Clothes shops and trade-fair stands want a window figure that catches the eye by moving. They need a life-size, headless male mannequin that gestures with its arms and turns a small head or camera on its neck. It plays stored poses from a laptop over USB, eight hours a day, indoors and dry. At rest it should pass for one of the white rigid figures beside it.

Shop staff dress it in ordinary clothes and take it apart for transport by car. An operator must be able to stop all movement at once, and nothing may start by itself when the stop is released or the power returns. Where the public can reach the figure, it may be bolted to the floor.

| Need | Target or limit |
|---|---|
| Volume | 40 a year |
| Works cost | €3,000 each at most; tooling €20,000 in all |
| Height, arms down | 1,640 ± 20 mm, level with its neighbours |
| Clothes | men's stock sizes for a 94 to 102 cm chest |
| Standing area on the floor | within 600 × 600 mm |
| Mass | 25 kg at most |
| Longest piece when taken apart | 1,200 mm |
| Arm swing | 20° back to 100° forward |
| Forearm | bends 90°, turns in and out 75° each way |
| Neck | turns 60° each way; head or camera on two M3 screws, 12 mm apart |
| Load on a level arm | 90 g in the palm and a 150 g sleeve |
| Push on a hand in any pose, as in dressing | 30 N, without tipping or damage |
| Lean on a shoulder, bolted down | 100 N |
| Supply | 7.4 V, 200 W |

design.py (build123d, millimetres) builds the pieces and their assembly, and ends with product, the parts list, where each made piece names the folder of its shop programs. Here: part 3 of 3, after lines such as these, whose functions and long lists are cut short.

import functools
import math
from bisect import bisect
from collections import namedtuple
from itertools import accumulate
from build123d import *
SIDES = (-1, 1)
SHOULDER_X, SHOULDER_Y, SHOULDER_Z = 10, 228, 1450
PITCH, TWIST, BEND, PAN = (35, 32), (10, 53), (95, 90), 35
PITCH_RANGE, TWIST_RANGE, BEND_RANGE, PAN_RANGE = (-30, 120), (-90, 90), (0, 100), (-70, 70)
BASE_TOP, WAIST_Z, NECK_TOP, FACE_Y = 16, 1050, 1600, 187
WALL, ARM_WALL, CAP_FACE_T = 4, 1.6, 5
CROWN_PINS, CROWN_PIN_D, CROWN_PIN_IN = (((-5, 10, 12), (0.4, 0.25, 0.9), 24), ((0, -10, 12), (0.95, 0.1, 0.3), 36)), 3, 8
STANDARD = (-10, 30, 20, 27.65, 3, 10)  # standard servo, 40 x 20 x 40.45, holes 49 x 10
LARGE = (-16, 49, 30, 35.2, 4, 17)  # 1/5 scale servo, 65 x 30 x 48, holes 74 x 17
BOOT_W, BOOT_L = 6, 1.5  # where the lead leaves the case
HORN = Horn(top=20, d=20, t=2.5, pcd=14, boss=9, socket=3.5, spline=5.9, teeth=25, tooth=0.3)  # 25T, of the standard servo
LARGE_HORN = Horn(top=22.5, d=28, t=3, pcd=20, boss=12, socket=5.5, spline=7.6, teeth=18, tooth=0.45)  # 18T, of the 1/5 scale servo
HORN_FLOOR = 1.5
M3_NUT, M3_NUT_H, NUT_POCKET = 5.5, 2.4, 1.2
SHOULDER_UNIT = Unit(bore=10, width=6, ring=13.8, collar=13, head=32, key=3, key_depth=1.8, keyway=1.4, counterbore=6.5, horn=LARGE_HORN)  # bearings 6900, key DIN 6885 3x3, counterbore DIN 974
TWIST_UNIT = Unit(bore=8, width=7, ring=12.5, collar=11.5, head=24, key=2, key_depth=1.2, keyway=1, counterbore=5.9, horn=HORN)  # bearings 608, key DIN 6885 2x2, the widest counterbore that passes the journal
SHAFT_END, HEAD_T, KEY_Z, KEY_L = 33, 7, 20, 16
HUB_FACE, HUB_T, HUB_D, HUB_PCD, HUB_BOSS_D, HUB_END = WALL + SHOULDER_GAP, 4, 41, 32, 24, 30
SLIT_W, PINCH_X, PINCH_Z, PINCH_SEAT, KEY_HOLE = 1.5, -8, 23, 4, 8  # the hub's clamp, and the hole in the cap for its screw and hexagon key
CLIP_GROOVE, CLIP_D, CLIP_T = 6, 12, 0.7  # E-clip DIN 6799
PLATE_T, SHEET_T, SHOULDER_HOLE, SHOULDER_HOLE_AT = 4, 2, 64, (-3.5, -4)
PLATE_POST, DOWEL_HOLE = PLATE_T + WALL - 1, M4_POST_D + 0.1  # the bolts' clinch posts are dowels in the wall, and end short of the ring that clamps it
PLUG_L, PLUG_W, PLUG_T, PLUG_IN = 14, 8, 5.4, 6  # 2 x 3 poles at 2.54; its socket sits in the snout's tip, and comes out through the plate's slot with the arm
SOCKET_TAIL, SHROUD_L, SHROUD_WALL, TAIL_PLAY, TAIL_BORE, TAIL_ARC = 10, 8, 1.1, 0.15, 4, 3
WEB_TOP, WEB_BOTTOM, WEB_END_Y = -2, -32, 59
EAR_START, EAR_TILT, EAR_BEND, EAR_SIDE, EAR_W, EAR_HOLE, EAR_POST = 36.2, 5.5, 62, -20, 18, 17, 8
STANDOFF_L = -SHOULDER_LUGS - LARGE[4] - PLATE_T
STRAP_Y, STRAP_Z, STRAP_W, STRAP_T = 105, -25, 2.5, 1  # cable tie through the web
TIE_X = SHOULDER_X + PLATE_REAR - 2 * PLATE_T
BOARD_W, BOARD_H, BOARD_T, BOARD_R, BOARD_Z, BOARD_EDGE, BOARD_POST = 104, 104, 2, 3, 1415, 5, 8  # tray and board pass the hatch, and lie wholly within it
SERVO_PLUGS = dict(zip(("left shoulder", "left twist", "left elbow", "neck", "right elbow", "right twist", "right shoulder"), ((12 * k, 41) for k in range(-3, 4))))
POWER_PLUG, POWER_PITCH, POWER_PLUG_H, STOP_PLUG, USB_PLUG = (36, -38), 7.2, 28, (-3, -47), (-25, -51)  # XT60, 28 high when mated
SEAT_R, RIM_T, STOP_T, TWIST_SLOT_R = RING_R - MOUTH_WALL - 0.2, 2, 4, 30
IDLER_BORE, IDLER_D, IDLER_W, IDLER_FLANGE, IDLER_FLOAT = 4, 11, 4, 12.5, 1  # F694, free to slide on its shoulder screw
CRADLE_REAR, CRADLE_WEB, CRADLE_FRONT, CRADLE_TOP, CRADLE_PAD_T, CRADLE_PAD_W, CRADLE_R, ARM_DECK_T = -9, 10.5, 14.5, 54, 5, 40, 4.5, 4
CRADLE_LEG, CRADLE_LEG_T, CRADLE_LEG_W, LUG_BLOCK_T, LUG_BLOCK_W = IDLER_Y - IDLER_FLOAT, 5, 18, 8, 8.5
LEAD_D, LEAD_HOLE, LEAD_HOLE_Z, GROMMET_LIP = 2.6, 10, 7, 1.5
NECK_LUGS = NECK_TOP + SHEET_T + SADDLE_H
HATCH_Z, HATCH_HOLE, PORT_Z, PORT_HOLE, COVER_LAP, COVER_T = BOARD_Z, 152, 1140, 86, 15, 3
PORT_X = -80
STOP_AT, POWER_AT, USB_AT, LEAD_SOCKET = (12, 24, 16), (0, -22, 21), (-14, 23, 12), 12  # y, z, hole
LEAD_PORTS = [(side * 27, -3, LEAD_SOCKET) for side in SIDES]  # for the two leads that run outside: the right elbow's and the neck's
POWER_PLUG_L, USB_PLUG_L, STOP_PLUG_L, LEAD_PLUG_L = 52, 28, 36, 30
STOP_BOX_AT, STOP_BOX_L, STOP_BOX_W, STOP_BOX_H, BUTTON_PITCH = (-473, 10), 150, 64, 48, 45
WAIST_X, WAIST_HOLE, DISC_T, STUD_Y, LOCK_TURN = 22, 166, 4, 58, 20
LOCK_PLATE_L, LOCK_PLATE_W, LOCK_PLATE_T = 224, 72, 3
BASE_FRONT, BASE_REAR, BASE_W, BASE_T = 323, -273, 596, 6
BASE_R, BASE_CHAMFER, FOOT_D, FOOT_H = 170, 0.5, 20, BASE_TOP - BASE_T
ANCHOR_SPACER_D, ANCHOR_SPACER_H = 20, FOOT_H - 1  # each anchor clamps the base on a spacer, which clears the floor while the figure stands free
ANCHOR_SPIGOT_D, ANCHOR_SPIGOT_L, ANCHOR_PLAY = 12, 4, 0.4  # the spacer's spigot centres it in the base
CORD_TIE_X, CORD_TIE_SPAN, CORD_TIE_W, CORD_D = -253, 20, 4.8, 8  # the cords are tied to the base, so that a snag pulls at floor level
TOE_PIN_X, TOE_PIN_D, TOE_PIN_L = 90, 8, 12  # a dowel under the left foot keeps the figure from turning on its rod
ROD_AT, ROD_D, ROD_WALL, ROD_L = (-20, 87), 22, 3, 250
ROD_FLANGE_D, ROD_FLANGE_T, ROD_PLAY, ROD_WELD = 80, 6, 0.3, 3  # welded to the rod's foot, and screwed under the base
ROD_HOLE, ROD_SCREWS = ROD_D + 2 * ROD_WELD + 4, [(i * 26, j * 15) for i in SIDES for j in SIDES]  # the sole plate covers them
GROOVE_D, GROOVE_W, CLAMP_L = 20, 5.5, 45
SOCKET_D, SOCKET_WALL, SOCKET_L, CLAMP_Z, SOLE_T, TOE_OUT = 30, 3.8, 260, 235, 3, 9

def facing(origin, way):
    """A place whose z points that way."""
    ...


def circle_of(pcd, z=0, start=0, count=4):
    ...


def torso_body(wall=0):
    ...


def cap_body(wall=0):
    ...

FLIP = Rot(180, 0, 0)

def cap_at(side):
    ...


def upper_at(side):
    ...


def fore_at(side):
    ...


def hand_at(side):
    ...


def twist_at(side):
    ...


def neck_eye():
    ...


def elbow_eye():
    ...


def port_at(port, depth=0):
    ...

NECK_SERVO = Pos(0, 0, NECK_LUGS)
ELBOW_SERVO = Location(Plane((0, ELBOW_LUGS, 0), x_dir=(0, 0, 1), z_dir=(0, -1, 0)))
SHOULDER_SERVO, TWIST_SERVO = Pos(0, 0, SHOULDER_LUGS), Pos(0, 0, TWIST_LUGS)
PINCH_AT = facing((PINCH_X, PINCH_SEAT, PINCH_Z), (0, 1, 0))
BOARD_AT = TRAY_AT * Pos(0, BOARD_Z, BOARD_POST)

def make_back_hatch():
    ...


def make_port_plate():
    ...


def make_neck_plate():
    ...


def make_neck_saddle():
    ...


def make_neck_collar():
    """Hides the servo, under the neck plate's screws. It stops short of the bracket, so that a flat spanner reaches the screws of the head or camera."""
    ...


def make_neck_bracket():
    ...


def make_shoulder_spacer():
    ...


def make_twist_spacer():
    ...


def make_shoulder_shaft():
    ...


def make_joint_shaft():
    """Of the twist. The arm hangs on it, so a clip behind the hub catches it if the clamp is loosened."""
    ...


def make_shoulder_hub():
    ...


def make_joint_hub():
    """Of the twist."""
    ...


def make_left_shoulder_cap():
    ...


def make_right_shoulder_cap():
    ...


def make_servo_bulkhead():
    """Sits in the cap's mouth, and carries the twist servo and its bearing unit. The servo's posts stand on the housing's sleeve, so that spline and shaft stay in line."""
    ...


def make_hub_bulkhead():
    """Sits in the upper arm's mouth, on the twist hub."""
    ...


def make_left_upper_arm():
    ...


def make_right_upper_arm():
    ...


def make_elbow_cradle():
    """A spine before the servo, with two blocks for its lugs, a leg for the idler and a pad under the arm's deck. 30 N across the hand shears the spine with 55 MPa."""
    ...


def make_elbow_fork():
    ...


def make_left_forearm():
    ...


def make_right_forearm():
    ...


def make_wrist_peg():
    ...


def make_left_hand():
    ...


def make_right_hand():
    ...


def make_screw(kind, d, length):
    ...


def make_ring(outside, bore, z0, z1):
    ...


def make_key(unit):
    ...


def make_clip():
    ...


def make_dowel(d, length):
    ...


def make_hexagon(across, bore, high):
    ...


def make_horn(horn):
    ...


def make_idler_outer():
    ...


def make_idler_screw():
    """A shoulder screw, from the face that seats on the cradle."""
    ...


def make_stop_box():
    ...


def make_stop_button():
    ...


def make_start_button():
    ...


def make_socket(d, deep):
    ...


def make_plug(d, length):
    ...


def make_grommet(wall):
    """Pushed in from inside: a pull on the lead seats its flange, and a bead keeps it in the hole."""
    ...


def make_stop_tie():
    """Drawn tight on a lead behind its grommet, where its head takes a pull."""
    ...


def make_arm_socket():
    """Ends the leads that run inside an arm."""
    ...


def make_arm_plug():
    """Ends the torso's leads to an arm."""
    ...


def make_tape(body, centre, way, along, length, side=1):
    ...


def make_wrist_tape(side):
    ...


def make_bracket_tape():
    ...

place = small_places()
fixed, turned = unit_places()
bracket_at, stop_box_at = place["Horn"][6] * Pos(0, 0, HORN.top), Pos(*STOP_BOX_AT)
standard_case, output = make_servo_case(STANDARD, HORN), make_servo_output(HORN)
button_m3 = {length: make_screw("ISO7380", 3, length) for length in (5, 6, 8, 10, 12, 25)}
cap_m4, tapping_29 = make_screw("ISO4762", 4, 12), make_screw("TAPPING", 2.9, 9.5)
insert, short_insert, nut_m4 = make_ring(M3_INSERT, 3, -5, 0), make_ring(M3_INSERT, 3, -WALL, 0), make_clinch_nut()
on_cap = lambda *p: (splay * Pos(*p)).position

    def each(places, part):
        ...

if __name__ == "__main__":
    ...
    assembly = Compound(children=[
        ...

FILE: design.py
        *each(place["Spacer"][:2], make_shoulder_spacer()),  # Shoulder spacer
        *each(place["Spacer"][2:], make_twist_spacer()),  # Twist spacer
        *each(place["Housing screw"], button_m3[8]),  # Housing screw
        *each(place["Housing insert"], insert),  # Housing insert
        *each(place["Horn"][:2], make_horn(LARGE_HORN)),  # Shoulder horn
        *each(place["Horn"][2:], make_horn(HORN)),  # Horn
        *each(place["Spline screw"], make_screw("ISO7045", 3, 6)),  # Spline screw
        *each(turned[:2], make_shoulder_shaft()),  # Shoulder shaft
        *each(turned[2:], make_joint_shaft()),  # Joint shaft
        *each(place["Shaft screw"], make_screw("ISO4762", 3, 6)),  # Shaft screw
        *each(place["Key"][:2], make_key(SHOULDER_UNIT)),  # Shoulder key
        *each(place["Key"][2:], make_key(TWIST_UNIT)),  # Twist key
        *each(turned[:2], make_shoulder_hub()),  # Shoulder hub
        *each(turned[2:], make_joint_hub()),  # Joint hub
        *each(place["Clamp screw"], cap_m4),  # Clamp screw
        *each(place["Shaft clip"], make_clip()),  # Shaft clip
        *each(place["Hub screw"], make_screw("ISO10642", 3, 10)),  # Hub screw
        *each(place["Hub insert"], insert),  # Hub insert
        cap_at(-1) * make_right_shoulder_cap(),  # Right shoulder cap-1
        cap_at(1) * make_left_shoulder_cap(),  # Left shoulder cap-1
        place["Crown pin"][0] * make_dowel(CROWN_PIN_D, CROWN_PINS[0][2]),  # Short crown pin-1
        place["Crown pin"][1] * make_dowel(CROWN_PIN_D, CROWN_PINS[1][2]),  # Crown pin-1
        *each(place["Arm socket"], make_arm_socket()),  # Arm socket
        *each(place["Arm plug"], make_arm_plug()),  # Arm plug
        *each(fixed[2:], make_servo_bulkhead()),  # Servo bulkhead
        *each(place["Cap screw"], tapping_29),  # Cap screw
        *each(place["Stay nut"], make_hexagon(M3_NUT, 3, M3_NUT_H)),  # Stay nut
        *each(place["Stay screw"], button_m3[12]),  # Stay screw
        *each([at * TWIST_SERVO for at in fixed[2:]] + [upper_at(s) * ELBOW_SERVO for s in SIDES], standard_case),  # Arm servo
        *each(place["Output"][2:6], output),  # Arm servo output
        *each(place["Twist servo screw"], tapping_29),  # Twist servo screw
        *each(turned[2:], make_hub_bulkhead()),  # Hub bulkhead
        upper_at(-1) * make_right_upper_arm(),  # Right upper arm-1
        upper_at(1) * make_left_upper_arm(),  # Left upper arm-1
        *each(place["Arm screw"], tapping_29),  # Arm screw
        *each([upper_at(s) for s in SIDES], make_elbow_cradle()),  # Elbow cradle
        *each(place["Elbow servo screw"], button_m3[10]),  # Elbow servo screw
        *each(place["Cradle screw"], button_m3[10]),  # Cradle screw
        *each(place["Idler"], make_ring(6.4, IDLER_BORE, 0, IDLER_W)),  # Idler inner
        *each(place["Idler"], make_idler_outer()),  # Idler outer
        *each(place["Idler screw"], make_idler_screw()),  # Idler screw
        *each([fore_at(s) for s in SIDES], make_elbow_fork()),  # Elbow fork
        *each(place["Horn screw"], button_m3[5]),  # Horn screw
        *each(place["Fork screw"], make_screw("TAPPING", 3.5, 13)),  # Fork screw
        fore_at(-1) * make_right_forearm(),  # Right forearm-1
        fore_at(1) * make_left_forearm(),  # Left forearm-1
        *each(place["Wrist peg"], make_wrist_peg()),  # Wrist peg
        *each(place["Wrist screw"], button_m3[25]),  # Wrist screw
        hand_at(-1) * make_right_hand(),  # Right hand-1
        hand_at(1) * make_left_hand(),  # Left hand-1
        Pos(0, 0, NECK_TOP) * make_neck_plate(),  # Neck plate-1
        Pos(0, 0, NECK_TOP + SHEET_T) * make_neck_collar(),  # Neck collar-1
        *each(place["Neck plate screw"], button_m3[8]),  # Neck plate screw
        Pos(0, 0, NECK_TOP + SHEET_T) * make_neck_saddle(),  # Neck saddle-1
        *each(place["Saddle screw"], tapping_29),  # Saddle screw
        NECK_SERVO * standard_case,  # Neck servo-1
        place["Output"][6] * output,  # Neck servo output-1
        *each(place["Neck servo screw"], tapping_29),  # Neck servo screw
        bracket_at * make_neck_bracket(),  # Neck bracket-1
        Location() * make_back_hatch(),  # Back hatch-1
        Location() * make_port_plate(),  # Port plate-1
        *each(place["Cover screw"], button_m3[10]),  # Cover screw
        port_at(STOP_AT) * make_socket(STOP_AT[2], 18),  # Stop socket-1
        port_at(STOP_AT, COVER_T) * FLIP * make_hexagon(19, STOP_AT[2], 3),  # Stop socket nut-1
        port_at(STOP_AT) * make_plug(STOP_AT[2], STOP_PLUG_L),  # Stop plug-1
        stop_box_at * make_stop_box(),  # Stop box-1
        stop_box_at * Pos(-BUTTON_PITCH, 0, STOP_BOX_H) * make_stop_button(),  # Stop button-1
        stop_box_at * Pos(0, 0, STOP_BOX_H) * make_start_button(),  # Freeze button-1
        stop_box_at * Pos(BUTTON_PITCH, 0, STOP_BOX_H) * make_start_button(),  # Start button-1
        port_at(POWER_AT) * make_socket(POWER_AT[2], 20),  # Power socket-1
        port_at(POWER_AT, COVER_T) * FLIP * make_hexagon(25, POWER_AT[2], 3),  # Power socket nut-1
        port_at(POWER_AT) * make_plug(POWER_AT[2], POWER_PLUG_L),  # Power plug-1
        port_at(USB_AT) * make_socket(USB_AT[2], 22),  # USB socket-1
        port_at(USB_AT, COVER_T) * FLIP * make_hexagon(15, USB_AT[2], 3),  # USB socket nut-1
        port_at(USB_AT) * make_plug(USB_AT[2], USB_PLUG_L),  # USB plug-1
        *each(place["Lead socket"], make_socket(LEAD_SOCKET, 16)),  # Lead socket
        *each(place["Lead socket nut"], make_hexagon(15, LEAD_SOCKET, 3)),  # Lead socket nut
        *each(place["Lead socket"], make_plug(LEAD_SOCKET, LEAD_PLUG_L)),  # Lead plug
        neck_eye() * make_grommet(WALL),  # Neck grommet-1
        fore_at(-1) * elbow_eye() * make_grommet(ARM_WALL),  # Elbow grommet-1
        neck_eye() * Pos(0, 0, -WALL - GROMMET_LIP) * make_stop_tie(),  # Stop tie-1
        fore_at(-1) * elbow_eye() * Pos(0, 0, -ARM_WALL - GROMMET_LIP) * make_stop_tie(),  # Stop tie-2
        Location() * make_tape(torso_body(), (52, -32, 1570), (0.87, -0.49, 0.1), (0.2, 0.36, 0.9), 40),  # Throat tape-1
        Location() * make_tape(torso_body(), (-33, -54, 1578), (-0.5, -0.85, 0.3), (0, 0, 1), 32),  # Nape tape-1
        cap_at(-1) * make_tape(cap_body(), on_cap(44, -6, 5), (0.95, 0.15, 0.25), (0, -1, 0.15), 30, -1),  # Right shoulder tape-1
        cap_at(-1) * make_tape(cap_body(), on_cap(-20, 36, -18), (-0.45, 0.88, 0.2), (0, 0, 1), 58, -1),  # Deltoid tape-1
        cap_at(1) * make_tape(cap_body(), on_cap(38, -19, 22), (0.85, 0.1, 0.5), (0, 1, 0), 20),  # Left shoulder tape-1
        hand_at(-1) * make_wrist_tape(-1),  # Right wrist tape-1
        hand_at(1) * make_wrist_tape(1),  # Left wrist tape-1
        bracket_at * make_bracket_tape(),  # Bracket tape-1
    ])

    def some(name, k=0, count=1):
        """The k-th set of count copies."""
        return [f"{name}-{k * count + i + 1}" for i in range(count)]

    def way(at, local=(0, 0, 1)):
        return list((at * Pos(*local)).position - at.position)

    def put(copies, at=Location(), travel=30, local=(0, 0, 1)):
        return {"put": copies, "from": way(at, local), "travel": travel}

    def fit(name, k=0, count=1, travel=12):
        """Small parts go in along their own axes."""
        return put(some(name, k, count), place[name][k * count], travel)

    def servo(k):
        name, n = ("Shoulder servo", k) if k < 2 else ("Arm servo", k - 2) if k < 6 else ("Neck servo", 0)
        return some(name, n) + some(name + " output", n)

    Parts = namedtuple("Parts", "shaft hub spacer key horn outer inner")
    parts = [Parts(*(f"{name}-{k + 1}" for name in names), some(bearing + " outer", k, 2), some(bearing + " inner", k, 2))
             for *names, bearing in (("Shoulder shaft", "Shoulder hub", "Shoulder spacer", "Shoulder key", "Shoulder horn", "Shoulder bearing"),
                                     ("Joint shaft", "Joint hub", "Twist spacer", "Twist key", "Horn", "Bearing")) for k in range(2)]

    def unit_turning(k):
        return [servo(k)[1], *parts[k][:5], *parts[k].inner, *some("Shaft screw", k, 4), *some("Clamp screw", k), *some("Hub screw", k, 4), *some("Hub insert", k, 4)]

    def bearing_steps(k):
        """Each bearing is pressed in by its outer ring."""
        front, rear = (put([parts[k].outer[n], parts[k].inner[n]], place["Bearing"][2 * k + n], 12) for n in range(2))
        return [{"put": some("Bearing housing", k)}, rear, put([parts[k].spacer], fixed[k], 35), front]

    def shaft_steps(k):
        """A ram pushes on the rim of the shaft's head while a sleeve backs the front inner ring, so no force passes the balls. The servo plugs in afterwards."""
        return [{"group": f"shaft {k + 1}", "steps": [{"put": [parts[k].shaft]}, put([parts[k].horn], fixed[k] * FLIP, 12), fit("Shaft screw", k, 4, 80)]},
                put([f"@shaft {k + 1}"], fixed[k] * FLIP, 130), put([parts[k].key], place["Key"][k], 20)]

    def hub_steps(k):
        return [fit("Hub insert", k, 4), put([parts[k].hub], turned[k] * FLIP), fit("Hub screw", k, 4)]

    DOWN, REAR = FLIP, facing((0, 0, 0), (-1, 0, 0))
    HOLDING = 0.3  # the share of its stall torque that a servo holds for good: a level arm with its payload leaves room for 180 g of sleeve
    bodies, joints, drives, tools, shoulder_steps, arm_steps = {"figure": []}, [], [], [], [], []
    joins = [["Stand rod-1", "Rod flange-1", "weld"], ["Leg socket-1", "Sole plate-1", "weld"], ["Ankle foam-1", "Leg socket-1", "glue"],  # MIG, all round; the foam bonds to the steel as it rises
             *([c, "Base plate-1", "glue"] for c in some("Anchor spacer", 0, 2)),  # epoxy
             ["Toe dowel-1", "Base plate-1", "press"], ["Cord tie-1", "Base plate-1", "tie"], ["Short crown pin-1", "Right shoulder cap-1", "glue"], ["Crown pin-1", "Left shoulder cap-1", "glue"],
             ["Right web tie-1", "Right shoulder plate-1", "tie"], ["Left web tie-1", "Left shoulder plate-1", "tie"], *([c, "Tie bar-1", "press"] for c in some("Tray nut", 0, 2)),
             *([c, "Base plate-1", "glue"] for c in some("Foot", 0, 8)), *([c, "Lock plate-1", "press"] for c in some("Floor nut", 0, 4)), *([c, "Board tray-1", "press"] for c in some("Board post", 0, 4)),
             *([c, "Legs-1", "press"] for c in some("Sole insert", 0, 4) + some("Disc insert", 0, 4)), *([c, "Torso-1", "press"] for c in some("Torso insert", 0, 11)),
             ["Neck grommet-1", "Torso-1", "snap"], ["Elbow grommet-1", "Right forearm-1", "snap"], *([f"{name} plug-1", f"{name} socket-1", "press"] for name in ("Power", "USB", "Stop")),
             *([f"{name} plug-{n}", f"{name} socket-{n}", "press"] for name in ("Arm", "Lead") for n in (1, 2)),
             ["Throat tape-1", "Torso-1", "glue"], ["Nape tape-1", "Torso-1", "glue"], ["Bracket tape-1", "Neck bracket-1", "glue"],
             ["Right shoulder tape-1", "Right shoulder cap-1", "glue"], ["Deltoid tape-1", "Right shoulder cap-1", "glue"], ["Left shoulder tape-1", "Left shoulder cap-1", "glue"]]
    for k, unit in enumerate(parts):
        joins += [*([c, f"Bearing housing-{k + 1}", "press"] for c in unit.outer), *([c, unit.shaft, "press"] for c in unit.inner), [unit.hub, unit.shaft, "clamp"]]

    for k, (side, word) in enumerate(zip(SIDES, ("right", "left"))):
        plate, cap, upper, fore, palm, wrist_tape = (f"{word.title()} {piece}-1" for piece in ("shoulder plate", "shoulder cap", "upper arm", "forearm", "hand", "wrist tape"))
        on_cap_only = ["Left shoulder tape-1", "Crown pin-1"] if k else ["Right shoulder tape-1", "Deltoid tape-1", "Short crown pin-1"]
        cradle, fork, peg, top, low, clip, socket, plug = (f"{piece}-{k + 1}" for piece in ("Elbow cradle", "Elbow fork", "Wrist peg", "Servo bulkhead", "Hub bulkhead", "Shaft clip", "Arm socket", "Arm plug"))
        bodies[f"{word} cap"] = [cap, top, *on_cap_only, socket, plug, *unit_turning(k), *some("Cap screw", k, 3), *some("Stay screw", k), *some("Stay nut", k), servo(k + 2)[0], *some("Twist servo screw", k, 4),
                                 *some("Bearing housing", k + 2), *parts[k + 2].outer, *some("Housing screw", k + 2, 4), *some("Housing insert", k, 4)]
        bodies[f"{word} upper arm"] = [upper, low, cradle, clip, *unit_turning(k + 2), *some("Arm screw", k, 3), servo(k + 4)[0], *some("Elbow servo screw", k, 4), *some("Cradle screw", k, 4), *some("Idler screw", k)]
        bodies[f"{word} forearm"] = [fore, fork, peg, palm, wrist_tape, servo(k + 4)[1], *some("Horn", k + 2), *some("Spline screw", k), *some("Horn screw", k, 3),
                                     *some("Idler outer", k), *some("Idler inner", k), *some("Fork screw", k, 2), *some("Wrist screw", k)]
        # Speeds are without load. The stored poses keep the hands off each other and off the body.
        for name, on, moves, at, axis, limits, now, unit, stall, speed in (
                ("shoulder", "figure", "cap", cap_at(side), (0, -1, 0), PITCH_RANGE, PITCH, k, 9.8, 250),
                ("twist", f"{word} cap", "upper arm", twist_at(side), (0, 0, side), TWIST_RANGE, TWIST, k + 2, 3.43, 370),
                ("elbow", f"{word} upper arm", "forearm", upper_at(side), (0, -1, 0), BEND_RANGE, BEND, k + 4, 3.43, 370)):
            joints.append({"name": f"{word} {name}", "type": "hinge", "on": on, "moves": f"{word} {moves}", "at": list(at.position), "axis": way(at, axis), "range": [a - now[k] for a in limits]})
            drives.append({"joint": f"{word} {name}", "by": servo(unit), "rated": round(HOLDING * stall, 2), "peak": stall, "speed": speed, "brake": False})
        tools.append({"on": palm, "at": list((hand_at(side) * Pos(-6, 0, -60)).position), "payload_kg": 0.09})
        joins += [*([c, plate, "press"] for c in some("Plate nut", k, 4) + some("Web nut", k, 2) + some("Ear post", k)), *([c, cap, "press"] for c in some("Hub insert", k, 4)),
                  *([c, low, "press"] for c in some("Hub insert", k + 2, 4)), *([c, top, "press"] for c in some("Housing insert", k, 4)), [f"Stay nut-{k + 1}", top, "glue"],
                  [clip, parts[k + 2].shaft, "snap"], [f"Idler outer-{k + 1}", fork, "press"], [peg, palm, "glue"], [wrist_tape, palm, "glue"], [socket, cap, "glue"]]
        shoulder_steps += [
            {"group": f"{word} shoulder unit", "steps": [
                {"put": [plate]}, put(some("Plate nut", k, 4), fixed[k] * FLIP, 12), fit("Web nut", k, 2), put(some("Ear post", k), place["Ear post"][k] * FLIP, 8),
                put(some("Servo post", k, 4), fixed[k] * FLIP, 80), fit("Post screw", k, 4),
                {"group": f"bearings {k + 1}", "steps": bearing_steps(k)}, put([f"@bearings {k + 1}"], fixed[k], 40), fit("Housing screw", k, 4), *shaft_steps(k),
                put(servo(k), fixed[k] * FLIP, 90), fit("Large servo screw", k, 4, 50)]},
            {"put": [f"@{word} shoulder unit"], "path": [[0, -side * 60, 0], [0, 0, -130], [32.4, -side * 77.4, 0], [0, 0, -400]]},
            put(some("Clamp ring", k), fixed[k], 40), fit("Plate screw", k, 4), fit("Chest screw", k)]
        arm_steps += [
            {"group": f"{word} arm", "steps": [
                {"put": [cap]}, *hub_steps(k),
                {"group": f"{word} twist unit", "steps": [
                    {"put": [top]}, fit("Housing insert", k, 4),
                    {"group": f"bearings {k + 3}", "steps": [*bearing_steps(k + 2), *shaft_steps(k + 2)]}, put([f"@bearings {k + 3}"], fixed[k + 2], 60), fit("Housing screw", k + 2, 4),
                    {"group": f"{word} twist hub", "steps": [{"put": [low]}, *hub_steps(k + 2)]}, put([f"@{word} twist hub"], fixed[k + 2], 45), fit("Clamp screw", k + 2, 1, 50),
                    {"put": [clip], "path": [way(turned[k + 2], (12, 0, 0)), way(turned[k + 2], (0, 0, 25))]}, put(servo(k + 2), fixed[k + 2] * FLIP, 45), fit("Twist servo screw", k, 4, 60),
                    {"put": some("Stay nut", k), "path": [way(fixed[k + 2], (-3, 0, 0)), way(fixed[k + 2], (0, 0, -20))]},
                    {"group": f"{word} upper arm", "steps": [
                        {"put": [upper]},
                        {"group": f"{word} elbow unit", "steps": [{"put": [cradle]}, put(servo(k + 4), upper_at(side), 30, (-1, 0, 0)), fit("Elbow servo screw", k, 4),
                                                                  put(some("Horn", k + 2), place["Horn"][k + 4], 12), fit("Spline screw", k)]},
                        put([f"@{word} elbow unit"], upper_at(side) * FLIP, 80), fit("Cradle screw", k, 4, 115)]},
                    put([f"@{word} upper arm"], fixed[k + 2], 60), *(fit("Arm screw", 3 * k + n) for n in range(3))]},
                put([f"@{word} twist unit"], fixed[k + 2], 110), *(fit("Cap screw", 3 * k + n) for n in range(3)), fit("Stay screw", k, 1, 15),
                {"group": f"{word} forearm", "steps": [
                    {"put": [fore]}, *([] if k else [put(["Elbow grommet-1"], fore_at(side) * elbow_eye() * FLIP, 12)]),
                    {"group": f"{word} fork", "steps": [{"put": [fork]}, put(some("Idler outer", k) + some("Idler inner", k), place["Idler"][k] * FLIP, 10)]},
                    put([f"@{word} fork"], fore_at(side), 70), fit("Fork screw", k, 2, 70),
                    {"group": f"{word} hand", "steps": [{"put": [palm]}, fit("Wrist peg", k, 1, 30)]}, put([f"@{word} hand"], hand_at(side) * FLIP, 35), fit("Wrist screw", k, 1, 30),
                    {"put": [wrist_tape], "in_place": "wound"}]},
                put([f"@{word} forearm"], fore_at(side) * FLIP, 70), fit("Idler screw", k, 1, 20), fit("Horn screw", k, 3, 20), fit("Arm socket", k, 1, 15), fit("Arm plug", k)]},
            put([f"@{word} arm"], fixed[k], 70), fit("Clamp screw", k, 1, 60)]
    bodies["right forearm"] += ["Elbow grommet-1", "Stop tie-2"]
    bodies["neck"] = ["Neck servo output-1", "Horn-5", "Spline screw-3", "Neck bracket-1", "Bracket tape-1", *(f"Horn screw-{n}" for n in range(7, 11))]
    joints.append({"name": "neck", "type": "hinge", "on": "figure", "moves": "neck", "at": [0, 0, NECK_LUGS], "axis": [0, 0, 1], "range": [a - PAN for a in PAN_RANGE]})
    drives.append({"joint": "neck", "by": servo(6), "rated": round(HOLDING * 1.1, 2), "peak": 1.1, "speed": 430, "brake": False})

    # Each servo is centred before its spline is engaged. Machine screws go in with medium thread locker; the two thumb screws and the hubs' clamp screws go in dry.
    # Each arm is built on the bench. The left elbow's lead goes through the open twist unit, and the leads' crimped contacts out through the cap's snout, where they click into the socket.
    # The torso's lead hangs out of the plate's slot, and is plugged in just before the arm slides home. The port plate's leads are plugged into the board through the open hatch.
    order = [
        {"put": ["Base plate-1"]}, put(some("Foot", 0, 8), DOWN, 10), put(some("Anchor spacer", 0, 2), DOWN, 10), put(["Toe dowel-1"]),
        {"group": "rod", "steps": [{"put": ["Rod flange-1"]}, put(["Stand rod-1"])]}, put(["@rod"], DOWN, ROD_L + 20), fit("Rod screw", 0, 4, 15),
        {"group": "legs", "steps": [
            {"put": ["Legs-1"]}, fit("Sole insert", 0, 4), fit("Disc insert", 0, 4), {"group": "socket", "steps": [{"put": ["Sole plate-1"]}, put(["Leg socket-1"])]}, put(["@socket"], DOWN, SOCKET_L + 10), fit("Sole screw", 0, 4, 15),
            {"put": ["Ankle foam-1"], "in_place": "poured"}, put(["Waist disc-1"]), fit("Disc screw", 0, 4, 15), fit("Waist stud", 0, 2), fit("Stud screw", 0, 2)]},
        put(["@legs"], travel=ROD_L + 10), fit("Thumb screw", travel=50),
        {"group": "torso", "steps": [
            {"put": ["Torso-1"]}, fit("Torso insert", 0, 4), put([f"Torso insert-{n}" for n in range(5, 12)], REAR), *shoulder_steps,
            {"group": "tie bar", "steps": [{"put": ["Tie bar-1"]}, fit("Tray nut", 0, 2)]},
            {"put": ["@tie bar"], "path": [[0, 0, 35], [45, 0, 0], [0, 0, -500]]}, fit("Tie screw", 0, 4, 90),
            {"group": "tray", "steps": [{"put": ["Board tray-1"]}, put(some("Board post", 0, 4), REAR * FLIP, 12)]},
            put(["@tray"], REAR, 90), fit("Tray screw", 0, 2, 90), put(["Servo board-1"], REAR, 90), fit("Board screw", 0, 4, 90),
            {"group": "waist lock", "steps": [{"put": ["Lock plate-1"]}, fit("Floor nut", 0, 4)]},
            {"put": ["@waist lock"], "turn": {"at": [WAIST_X, -LOCK_PLATE_L / 2, WAIST_Z + WALL], "axis": [1, 0, 0], "angle": 60}, "path": [[0, LOCK_PLATE_L / 4, 0], [0, 0, -260]]},
            fit("Floor screw", 0, 4)]},
        {**put(["@torso"]), "turn": {"at": [WAIST_X, 0, WAIST_Z], "axis": [0, 0, 1], "angle": LOCK_TURN}}, fit("Lock screw", travel=50),
        {"put": ["Neck grommet-1"], "path": [way(neck_eye(), (0, 0, -45)), [0, 0, 50]]},
        {"group": "neck", "steps": [{"put": ["Neck plate-1"]}, put(["Neck saddle-1"]), fit("Saddle screw", 0, 2), put(servo(6), travel=40), fit("Neck servo screw", 0, 4, 20)]},
        put(["@neck"]), put(["Neck collar-1"]), fit("Neck plate screw", 0, 4, 15), put(["Horn-5"]), fit("Spline screw", 2), put(["Neck bracket-1"]), put(bodies["neck"][-4:]),
        *arm_steps,
        {"put": ["Right web tie-1", "Left web tie-1", *some("Stop tie", 0, 2)], "in_place": "tied"},
        {"group": "ports", "steps": [{"put": ["Port plate-1"]}, put(["Stop socket-1", "Power socket-1", "USB socket-1", *some("Lead socket", 0, 2)], REAR),
                                     put(["Stop socket nut-1", "Power socket nut-1", "USB socket nut-1", *some("Lead socket nut", 0, 2)], REAR * FLIP)]},
        put(["@ports"], REAR, 40), put(["Back hatch-1"], REAR), fit("Cover screw", 0, 7, 25), put(["Power plug-1", "USB plug-1", "Stop plug-1", *some("Lead plug", 0, 2)], REAR),
        put(["Stop box-1", "Stop button-1", "Freeze button-1", "Start button-1"]), {"put": ["Cord tie-1"], "in_place": "tied"},
        put(["Bracket tape-1"]), put(["Throat tape-1"], local=(0.87, -0.49, 0.1)), put(["Nape tape-1"], local=(-0.5, -0.85, 0.3)),
        put(["Short crown pin-1"], place["Crown pin"][0], 12), put(["Crown pin-1"], place["Crown pin"][1], 12),
        put(["Right shoulder tape-1"], cap_at(-1), local=(0.95, -0.15, 0.25)), put(["Deltoid tape-1"], cap_at(-1), local=(-0.45, -0.88, 0.2)), put(["Left shoulder tape-1"], cap_at(1), local=(0.85, 0.1, 0.5))]

    def run(body, at, *points):
        """Points of a cable on one body: x, y, z, and its direction where that is set."""
        return [(body, (at * Pos(*p[:3])).position, Vector(way(at, p[3:])) if p[3:] else None) for p in points]

    def cable(d, finish, *runs):
        stops = [stop for points in runs for stop in points]
        leg = lambda k: (stops[k + 1][1] - stops[k][1]).normalized() if 0 <= k < len(stops) - 1 else Vector()
        return {"d": d, "finish": finish, "through": [[body, list(p), list((given or leg(k - 1) + leg(k)).normalized())] for k, (body, p, given) in enumerate(stops)]}

    def inside(*points):
        return run("figure", Location(), *points)

    def from_servo(body, at, case=STANDARD):
        return run(body, at, (case[0] - BOOT_L, 0, 3.5 - case[3], -1, 0, 0))

    def to_board(x, y, high=17):
        return run("figure", BOARD_AT, (x, y, high, 0, 0, -1), (x, y, BOARD_T, 0, 0, -1))

    def into_socket(word, k, aside):
        """Along the cap's snout to the arm's socket."""
        return run(f"{word} cap", place["Arm socket"][k], *((0, SIDES[k] * aside, z, 0, 0, 1) for z in (-60, -SOCKET_TAIL)))

    def extension(side, word, k, plug, aside):
        """From the arm's plug in a loop, which pays out 60 mm when the arm is drawn off, to the tie under the web, and on to the board."""
        under_web, apart = SHOULDER_Z + WEB_BOTTOM - (LEAD_D + 0.2) / 2 * (3 if aside > 0 else 1), 1.2 * aside
        x, y = SERVO_PLUGS[plug]
        return cable(LEAD_D, BLACK, run(f"{word} cap", place["Arm plug"][k], (0, side * aside, PLUG_L, 0, 0, 1)),
                     inside((-14 - apart, side * 148, 1414, 0, 0, -1), (-18 - apart, side * 156, 1364, 0, 0, -1), (-22 - apart, side * 141, 1342, 0, -side, 0), (-28 - apart, side * 126, 1364, 0, 0, 1),
                            (-33 - apart, side * 122, 1398, 0, 0, 1), (TIE_X + PLATE_T / 2, side * STRAP_Y, under_web, 0, -side, 0), (-54, side * 76, 1410 - apart), (-84, side * 16 - x, 1436 - apart)), to_board(x, y))

    def from_port(port, plug):
        """From a socket in the port plate, up the back to the board."""
        x, y = SERVO_PLUGS[plug]
        return cable(LEAD_D, BLACK, run("figure", port_at(port), (0, 0, -16, 0, 0, -1)),
                     inside((-34, port[0], 1165, 0, 0, 1), (-34, port[0] / 2 - x, 1225), (-64, -x - 4, 1298), (-84, -x - 4, 1360), (-86, -x, BOARD_Z + y - 20, 0, 0, 1)), to_board(x, y))

    def into_port(port):
        return run("figure", port_at(port), (0, 0, LEAD_PLUG_L, 0, 0, -1))

    def to_floor(d, finish, port, length, y, *end):
        """From a plug in the back, down to the tie on the base, and away over the floor."""
        low = BASE_TOP + d / 2
        return cable(d, finish, run("figure", port_at(port), (0, 0, length, 0, 0, 1)),
                     inside((PORT_X - length - 55, port[0], PORT_Z + port[1] - 70, 0, 0, -1), (-165, (port[0] + y) / 2, 700), (CORD_TIE_X + 50, y, 70, 0, 0, -1),
                            (CORD_TIE_X + 5, y, low, -1, 0, 0), (BASE_REAR - 2, y, low, -1, 0, 0), *end))

    # Rails. SUPPLY: 7.4 V 27 A from outside, through the SP21 socket and 4 mm2 wires to the board's XT60, and at once through its 20 A fuse.
    # LOGIC: SUPPLY behind a 0.5 A fuse. A diode and a low-drop regulator make the controller's 5 V of it, so USB keeps the controller alive and can feed nothing back.
    # SERVO: SUPPLY behind the 30 A relay. The coil runs from LOGIC through the stop button (NC) and two transistors in series: one that the start button turns on and
    # SERVO then holds on, and one that the controller enables (D9; A7 reads the hold). After a stop or a loss of supply nothing moves until start is pressed.
    # Freeze: the freeze button (NC) feeds D2 from LOGIC, and the start button feeds D3 as well, each through a divider. When D2 falls, each joint's present place becomes its goal
    # until start is pressed, and no joint backs off or is lowered meanwhile. The relay drops if a joint still moves after 0.2 s, or if a servo reports 65 C. After a reset the controller wakes frozen.
    # The relay's break contact shorts SERVO through a resistor, which damps the arms as they sink.
    # The controller is an Arduino Nano Every, which does not reset when the host opens its USB port. Through any other reset a capacitor keeps the enable up for 4 s, and the servos keep their pose.
    # Branches of SERVO: one for each servo, with a capacitor and a slow fuse under the stall current: shoulder 4 A (6.2 A at stall), twist and elbow 2 A (3 A), neck 2 A (2.5 A).
    # Each servo holds its own driver and potentiometer, has no brake, and takes supply, ground and the half-duplex bus (TX1 and RX1, 115200 baud)
    # by one 3-core lead of 0.5 mm2 to a keyed plug. Commands come by USB; stop, freeze and start by a 4-core lead from the operator's box, where the three contacts share a core.
    # Start: the servos wake without torque. The controller reads where each joint lies, sends that as its goal, turns the torque on, and ramps from there at 60 degrees a second.
    # Overload: each servo is limited to half its stall torque, which is 37 N at the elbow's heel. A joint that lags its ramp by 3 degrees stops and backs off.
    # An arm whose servo reports 65 C, or a load over its rating for a minute, is lowered under power while the rest plays on. Outside a freeze, the controller drops the relay only if a servo stops answering.
    BLACK, WHITE, cables = "black rubber", "#f4f6f8", []
    for k, (side, word) in enumerate(zip(SIDES, ("right", "left"))):
        x, y = SERVO_PLUGS[f"{word} shoulder"]
        cables += [cable(LEAD_D, BLACK, from_servo("figure", fixed[k] * SHOULDER_SERVO, LARGE), inside((-6, side * 84, 1483), (-48, side * 68, 1480), (-80, side * 10 - x, 1468)), to_board(x, y)),
                   cable(LEAD_D, BLACK, from_servo(f"{word} cap", fixed[k + 2] * TWIST_SERVO), run(f"{word} cap", cap_at(side), (-22, side * 14, -24, 0.05, side, 0.05), (-23, side * 24, -13, 0, 0, 1)), into_socket(word, k, -1.4)),
                   extension(side, word, k, f"{word} twist", -1.4)]
    stop_gland = (STOP_BOX_AT[0] + STOP_BOX_L / 2 + 12, STOP_BOX_AT[1], 12, -1, 0, 0)
    elbow_port, neck_port = LEAD_PORTS
    cables += [
        cable(LEAD_D, BLACK, from_servo("left upper arm", upper_at(1) * ELBOW_SERVO),
              run("left upper arm", upper_at(1), (-11, 14, -23, -1, -0.3, -0.1), (-25, 8, -8, 0, -0.2, 1), (-20, 0, CRADLE_TOP, 0, 0, 1), (-TWIST_SLOT_R, 0, 140, 0, 0, 1), (-TWIST_SLOT_R, 0, 178, 0, 0, 1)),
              run("left cap", cap_at(1), (-30, 4, -56, 0, 0.3, 1), (-28, 23, -16, 0, 0, 1)), into_socket("left", 1, 1.4)),
        extension(1, "left", 1, "left elbow", 1.4),
        cable(LEAD_D, WHITE + " rubber", from_servo("right upper arm", upper_at(-1) * ELBOW_SERVO),
              run("right upper arm", upper_at(-1), (-12, 18, -22, -1, 0, 0.1), (-24, 20, -8, 0, 0, 1), (-19, 9, 3, 0.4, -1, 0), (-16, -2, -12, 0.15, 0.3, -1)),
              run("right forearm", fore_at(-1) * elbow_eye(), (0, 0, -10, 0, 0, 1), (0, 0, 3, 0, 0, 1)),
              inside((188, -268, 1170), (158, -258, 1156), (77, -215, 1122), (11, -185, 1074), (-92, -150, 1017), (-155, -120, 890), (-165, -85, 820), (-160, -50, 890), (-150, -36, 1030), (-136, -30, 1105)), into_port(elbow_port)),
        from_port(elbow_port, "right elbow"),
        cable(LEAD_D, WHITE + " rubber", from_servo("figure", NECK_SERVO), inside((-24, 14, 1582)), run("figure", neck_eye(), (0, 0, -12, 0, 0, 1), (0, 0, 2, 0, 0, 1)), inside((12, 76, 1578, 1, 0, -0.4), (32, 67, 1558), (53, 53, 1536)),
              inside((64, 62, 1508), (81, 73, 1474), (88, 91, 1454), (96, 104, 1430), (103, 114, 1398), (80, 158, 1362), (15, 173, 1315), (-55, 133, 1245), (-95, 80, 1175), (-130, 48, 1142)), into_port(neck_port)),
        from_port(neck_port, "neck"),
        *(cable(3.5, finish, run("figure", port_at(POWER_AT), (4 * pole, 0, -20, 0, 0, -1)), inside((-24, -4 * pole, 1150), (-40, -34 - 4 * pole, 1225), (-66, -POWER_PLUG[0] - 4 * pole, 1300), (-92, -POWER_PLUG[0] - 4 * pole, 1359, 0, 0, 1)),
                to_board(POWER_PLUG[0] + pole * POWER_PITCH / 2, POWER_PLUG[1], POWER_PLUG_H)) for pole, finish in zip(SIDES, ("red rubber", BLACK))),
        cable(3, BLACK, run("figure", port_at(STOP_AT), (0, 0, -18, 0, 0, -1)), inside((-42, 8, 1187), (-48, 6, 1240), (-66, 4, 1300), (-80, 3, 1352, 0, 0, 1)), to_board(*STOP_PLUG)),
        cable(3.5, "grey rubber", run("figure", port_at(USB_AT), (0, 0, -22, 0, 0, -1)), inside((-36, -12, 1185), (-22, 10, 1235), (-48, 25, 1315)), run("figure", BOARD_AT, (*USB_PLUG, 5, 0, 1, 0))),
        to_floor(CORD_D, BLACK, POWER_AT, POWER_PLUG_L, -1, (BASE_REAR - 80, -25, CORD_D / 2, -1, -0.7, 0)),
        to_floor(3.5, "grey rubber", USB_AT, USB_PLUG_L, -7.5, (BASE_REAR - 70, -45, 2, -1, -0.9, 0)),
        to_floor(5, BLACK, STOP_AT, STOP_PLUG_L, 6.5, (BASE_REAR - 55, 8, 2.5, -1, 0, 0), stop_gland)]

    def made(name, material, finish):
        return {name: {"folder": name.lower().replace(" ", "_"), "material": material, "finish": finish}}

    def thread(d, pitch, z0, z1, at=Location(), male=False):
        return {"male": male, "d": d, "pitch": pitch, "from": list((at * Pos(0, 0, z0)).position), "to": list((at * Pos(0, 0, z1)).position)}

    def servo_pieces(name, bought, grams, horn):
        return {name: {"bought": bought, "finish": "black plastic", "material": "PA6-GF30", "grams": grams - 3},
                name + " output": {"bought": bought, "finish": "steel", "material": "steel C45", "grams": 3, "threads": [thread(3, 0.5, horn.top - HORN_FLOOR, horn.top - 9)]}}

    def horn_piece(horn, grams):
        return {"bought": f"servo disc horn {horn.teeth}T, {horn.d} mm", "finish": "black anodised aluminium", "material": BAR, "grams": grams,
                "threads": [thread(3, 0.5, horn.top, horn.top - horn.t, p) for p in circle_of(horn.pcd)]}

    def panel_pieces(name, bought, d, finish, grams):
        return {name: {"bought": bought, "finish": finish, "grams": grams, "threads": [thread(d, 1, 0, -11, male=True)]},
                name + " nut": {"bought": f"panel nut M{d}x1", "finish": "nickel", "grams": d / 7, "threads": [thread(d, 1, 0, 3)]}}

    STEEL, SHEET, BAR = "mild steel S235", "aluminium 5052-H32", "aluminium 6061-T6"
    BUS_SERVO = "serial bus servo with read-back of position, load and temperature and with speed and torque limits"
    pieces = {}
    for names, material, finish in (
            (["Legs", "Torso"], "HDPE", WHITE + " plastic"),
            ([f"{word} {piece}" for word in ("Right", "Left") for piece in ("shoulder cap", "upper arm", "forearm", "hand")] + ["Back hatch", "Port plate", "Neck collar"], "PA12", WHITE + " paint"),
            (["Servo bulkhead", "Hub bulkhead", "Neck saddle"], "PA12", "black plastic"),
            (["Base plate"], STEEL, "#8d9098 paint"),
            (["Sole plate", "Leg socket", "Waist disc", "Waist stud", "Lock plate"], STEEL, "zinc steel"),
            (["Stand rod", "Rod flange", "Right shoulder plate", "Left shoulder plate"], "structural steel S355", "zinc steel"),
            (["Elbow fork", "Neck plate", "Neck bracket", "Clamp ring"], SHEET, "black anodised aluminium"),
            (["Elbow cradle"], BAR, "black anodised aluminium"),
            (["Board tray"], SHEET, "aluminium"),
            (["Tie bar", "Bearing housing", "Shoulder hub", "Joint hub", "Shoulder spacer", "Twist spacer", "Wrist peg"], BAR, "aluminium"),
            (["Shoulder shaft", "Joint shaft"], "alloy steel 42CrMo4", "blackened steel"),
            (["Servo board"], "FR4", "green")):
        for name in names:
            pieces |= made(name, material, finish)
    for bought, names in {
            f"FOOT {FOOT_D}x{FOOT_H}": ["Foot"], "ISO10642 M6x12": ["Rod screw"], "INSERT M3x4": ["Sole insert", "Torso insert"], "INSERT M4x4": ["Disc insert"], "ISO7380 M4x12": ["Stud screw"],
            f"ISO2338 {TOE_PIN_D}x{TOE_PIN_L}": ["Toe dowel"], **{f"ISO2338 {CROWN_PIN_D}x{pin[2]}": [name] for name, pin in zip(("Short crown pin", "Crown pin"), CROWN_PINS)},
            "ISO10642 M4x10": ["Floor screw"], "ISO10642 M4x12": ["Post screw"], "CLINCH M4": ["Floor nut", "Web nut", "Tray nut"], f"STANDOFF M4x{PLATE_POST}": ["Plate nut"],
            "ISO7380 M4x10": ["Plate screw", "Chest screw"], "ISO7380 M4x8": ["Tray screw", "Disc screw"], f"STANDOFF M4x{EAR_POST}": ["Ear post"], "STANDOFF M3x8": ["Board post"],
            "ISO10642 M3x8": ["Sole screw"], "ISO10642 M3x10": ["Hub screw"], "ISO4762 M4x12": ["Large servo screw", "Clamp screw"], "ISO4762 M3x6": ["Shaft screw"],
            "ISO7380 M3x5": ["Horn screw"], "ISO7380 M3x6": ["Board screw"], "ISO7380 M3x8": ["Housing screw", "Neck plate screw"],
            "ISO7380 M3x10": ["Cover screw", "Elbow servo screw", "Cradle screw"], "ISO7380 M3x12": ["Stay screw"], "ISO4032 M3": ["Stay nut"],
            "ISO7380 M3x25": ["Wrist screw"], "ISO7045 M3x6": ["Spline screw"], f"DIN6799 {CLIP_GROOVE}": ["Shaft clip"], "INSERT M3x5": ["Housing insert", "Hub insert"],
            "TAPPING 2.9x9.5": ["Cap screw", "Arm screw", "Twist servo screw", "Neck servo screw", "Saddle screw"], "TAPPING 3.5x13": ["Fork screw"],
            "BEARING 6900": ["Shoulder bearing outer", "Shoulder bearing inner"], "BEARING 608": ["Bearing outer", "Bearing inner"]}.items():
        pieces |= {name: {"bought": bought} for name in names}
    for name in ("Cap screw", "Arm screw", "Stay screw", "Chest screw", "Short crown pin", "Crown pin"):
        pieces[name]["finish"] = "blackened steel"
    for name in ("Throat", "Nape", "Right shoulder", "Deltoid", "Left shoulder", "Right wrist", "Left wrist", "Bracket"):
        pieces[name + " tape"] = {"bought": "self-adhesive packing tape, white", "finish": WHITE + " plastic", "material": "PVC", "grams": 0.3, "flexible": True}
    pieces |= {
        **servo_pieces("Shoulder servo", f"{BUS_SERVO}, 100 kg cm, 270 degrees, metal gears, 18T spline, 7.4 V 6.2 A stall, 65 x 30 x 48", 165, LARGE_HORN),
        **servo_pieces("Arm servo", f"{BUS_SERVO}, 35 kg cm, 270 degrees, metal gears, 25T spline, 7.4 V 3 A stall, 40 x 20 x 40.45", 65, HORN),
        **servo_pieces("Neck servo", f"{BUS_SERVO}, 11 kg cm, 180 degrees, metal gears, 25T spline, 7.4 V 2.5 A stall, 40 x 20 x 40.45", 55, HORN),
        "Shoulder horn": horn_piece(LARGE_HORN, 6),
        "Horn": horn_piece(HORN, 3),
        **{f"{name} key": {"bought": f"parallel key DIN 6885 A {unit.key}x{unit.key}x{KEY_L}", "finish": "steel", "material": "steel C45", "grams": grams}
           for name, unit, grams in (("Shoulder", SHOULDER_UNIT, 1.1), ("Twist", TWIST_UNIT, 0.5))},
        "Idler inner": {"bought": "flanged ball bearing F694ZZ 4x11x4", "finish": "steel", "grams": 0.6},
        "Idler outer": {"bought": "flanged ball bearing F694ZZ 4x11x4", "finish": "steel", "grams": 1.4},
        "Idler screw": {"bought": "shoulder screw 4 x 6, M3 x 5", "finish": "steel", "grams": 1.4, "threads": [thread(3, 0.5, 0, -CRADLE_LEG_T, male=True)]},
        "Servo post": {"bought": f"hexagon spacer M4 x {STANDOFF_L}, female both ends", "finish": "brass", "material": "brass C360", "grams": 16, "threads": [thread(4, 0.7, 0, 10), thread(4, 0.7, STANDOFF_L, STANDOFF_L - 10)]},
        **{name: {"bought": f"knurled thumb screw DIN 464 M5x{CLAMP_L}", "finish": "zinc steel", "grams": 20, "threads": [thread(5, 0.8, 0, -CLAMP_L, male=True)]} for name in ("Thumb screw", "Lock screw")},
        "Tie screw": {"bought": "flanged button head screw ISO 7380-2 M4x12", "finish": "zinc steel", "grams": 1.8, "threads": [thread(4, 0.7, 0, -12, male=True)]},
        **{f"Arm {half}": {"bought": f"keyed wire-to-wire {half} with detent, 2 x 3 poles at 2.54 mm, 3 A a pole", "finish": "black plastic", "material": "PA6", "grams": 1} for half in ("socket", "plug")},
        "Anchor spacer": {"bought": f"stepped steel spacer for M8, {ANCHOR_SPACER_D} x {ANCHOR_SPACER_H} with a spigot {ANCHOR_SPIGOT_D} x {ANCHOR_SPIGOT_L}", "finish": "zinc steel", "material": STEEL, "grams": 19},
        "Cord tie": {"bought": "nylon cable tie 4.8 x 200", "finish": "black plastic", "material": "PA6", "grams": 1},
        **{name: {"bought": "control station with a latching mushroom stop switch (1 NC), a black push button (1 NC) and a start button (1 NO), 24 V 3 A", "finish": finish, "grams": grams}
           for name, finish, grams in (("Stop box", "yellow plastic", 145), ("Stop button", "red plastic", 25), ("Freeze button", "black plastic", 15), ("Start button", "green plastic", 15))},
        "Ankle foam": {"bought": "two-part rigid polyurethane foam, 100 kg/m3", "finish": "#d8c89a plastic", "material": "foam", "grams": 110},
        **{name: {"bought": "nylon cable tie 2.5 x 100", "finish": "black plastic", "material": "PA6", "grams": 0.2} for name in ("Right web tie", "Left web tie", "Stop tie")},
        **{f"{name} grommet": {"bought": f"white slit rubber grommet for a {LEAD_HOLE} mm hole in a {wall} mm wall", "finish": WHITE + " rubber", "material": "rubber", "grams": 0.6} for name, wall in (("Neck", WALL), ("Elbow", ARM_WALL))},
        **panel_pieces("Lead socket", "keyed panel socket M12, 3 poles, 5 A", LEAD_SOCKET, "black plastic", 5),
        **panel_pieces("Stop socket", "keyed panel socket M16, 4 poles, 5 A", STOP_AT[2], "black plastic", 10),
        **panel_pieces("Power socket", "keyed panel socket SP21, 2 poles, 30 A", POWER_AT[2], "black plastic", 14),
        **panel_pieces("USB socket", "USB-C panel socket M12 with lead", USB_AT[2], "black plastic", 14),
        "Power plug": {"bought": "keyed cable plug SP21, 2 poles, 30 A", "finish": "black plastic", "grams": 22},
        "Stop plug": {"bought": "keyed cable plug M16, 4 poles, 5 A", "finish": "black plastic", "grams": 12},
        "Lead plug": {"bought": "keyed cable plug M12 with cord grip, 3 poles, 5 A", "finish": "black plastic", "grams": 7},
        "USB plug": {"bought": "USB-C cable plug", "finish": "black plastic", "grams": 5}}
    # Tapped holes of made pieces
    pieces["Rod flange"]["threads"] = [thread(6, 1, ROD_FLANGE_T, 0, Pos(*p)) for p in ROD_SCREWS]
    for name in ("Shoulder hub", "Joint hub"):
        pieces[name]["threads"] = [thread(4, 0.7, -PINCH_SEAT - SLIT_W / 2, -HUB_BOSS_D / 2, PINCH_AT)]

    product = {
        "name": "Servo-driven headless mannequin",
        "yearly": 40,  # built to order for shop windows and fairs
        "pieces": pieces,
        "bodies": bodies,
        "joins": joins,
        "joints": joints,
        "drives": drives,
        "tools": tools,
        "cables": cables,
        "order": order,
        "show": [{"move": {"right shoulder": -30, "left shoulder": -25, "right elbow": -80, "left elbow": -70, "left twist": -53, "neck": -35}, "seconds": 1.5},
                 {"move": {"right shoulder": 60, "right elbow": -15, "right twist": -45, "left shoulder": 20, "left elbow": -25, "left twist": -85, "neck": -80}, "seconds": 1.8},
                 {"move": {"right twist": 20, "left twist": -45, "neck": 10}, "seconds": 1},
                 {"move": {"right twist": -40, "left twist": -80, "neck": -50}, "seconds": 1},
                 {"move": {joint["name"]: 0 for joint in joints}, "seconds": 1.5}],
        "spec": {"grams": 23600, "volts": 7.4, "watts": 200, "size": [None, None, 1640],
                 "loads": [*({"joint": drive["joint"], "newton_metres": drive["peak"]} for drive in drives[:3]),  # the servos at stall
                           {"on": "Right hand-1", "newtons": 30, "way": [0, -1, 0], "at": tools[0]["at"]}]}}  # a push on the hand, as in dressing the figure
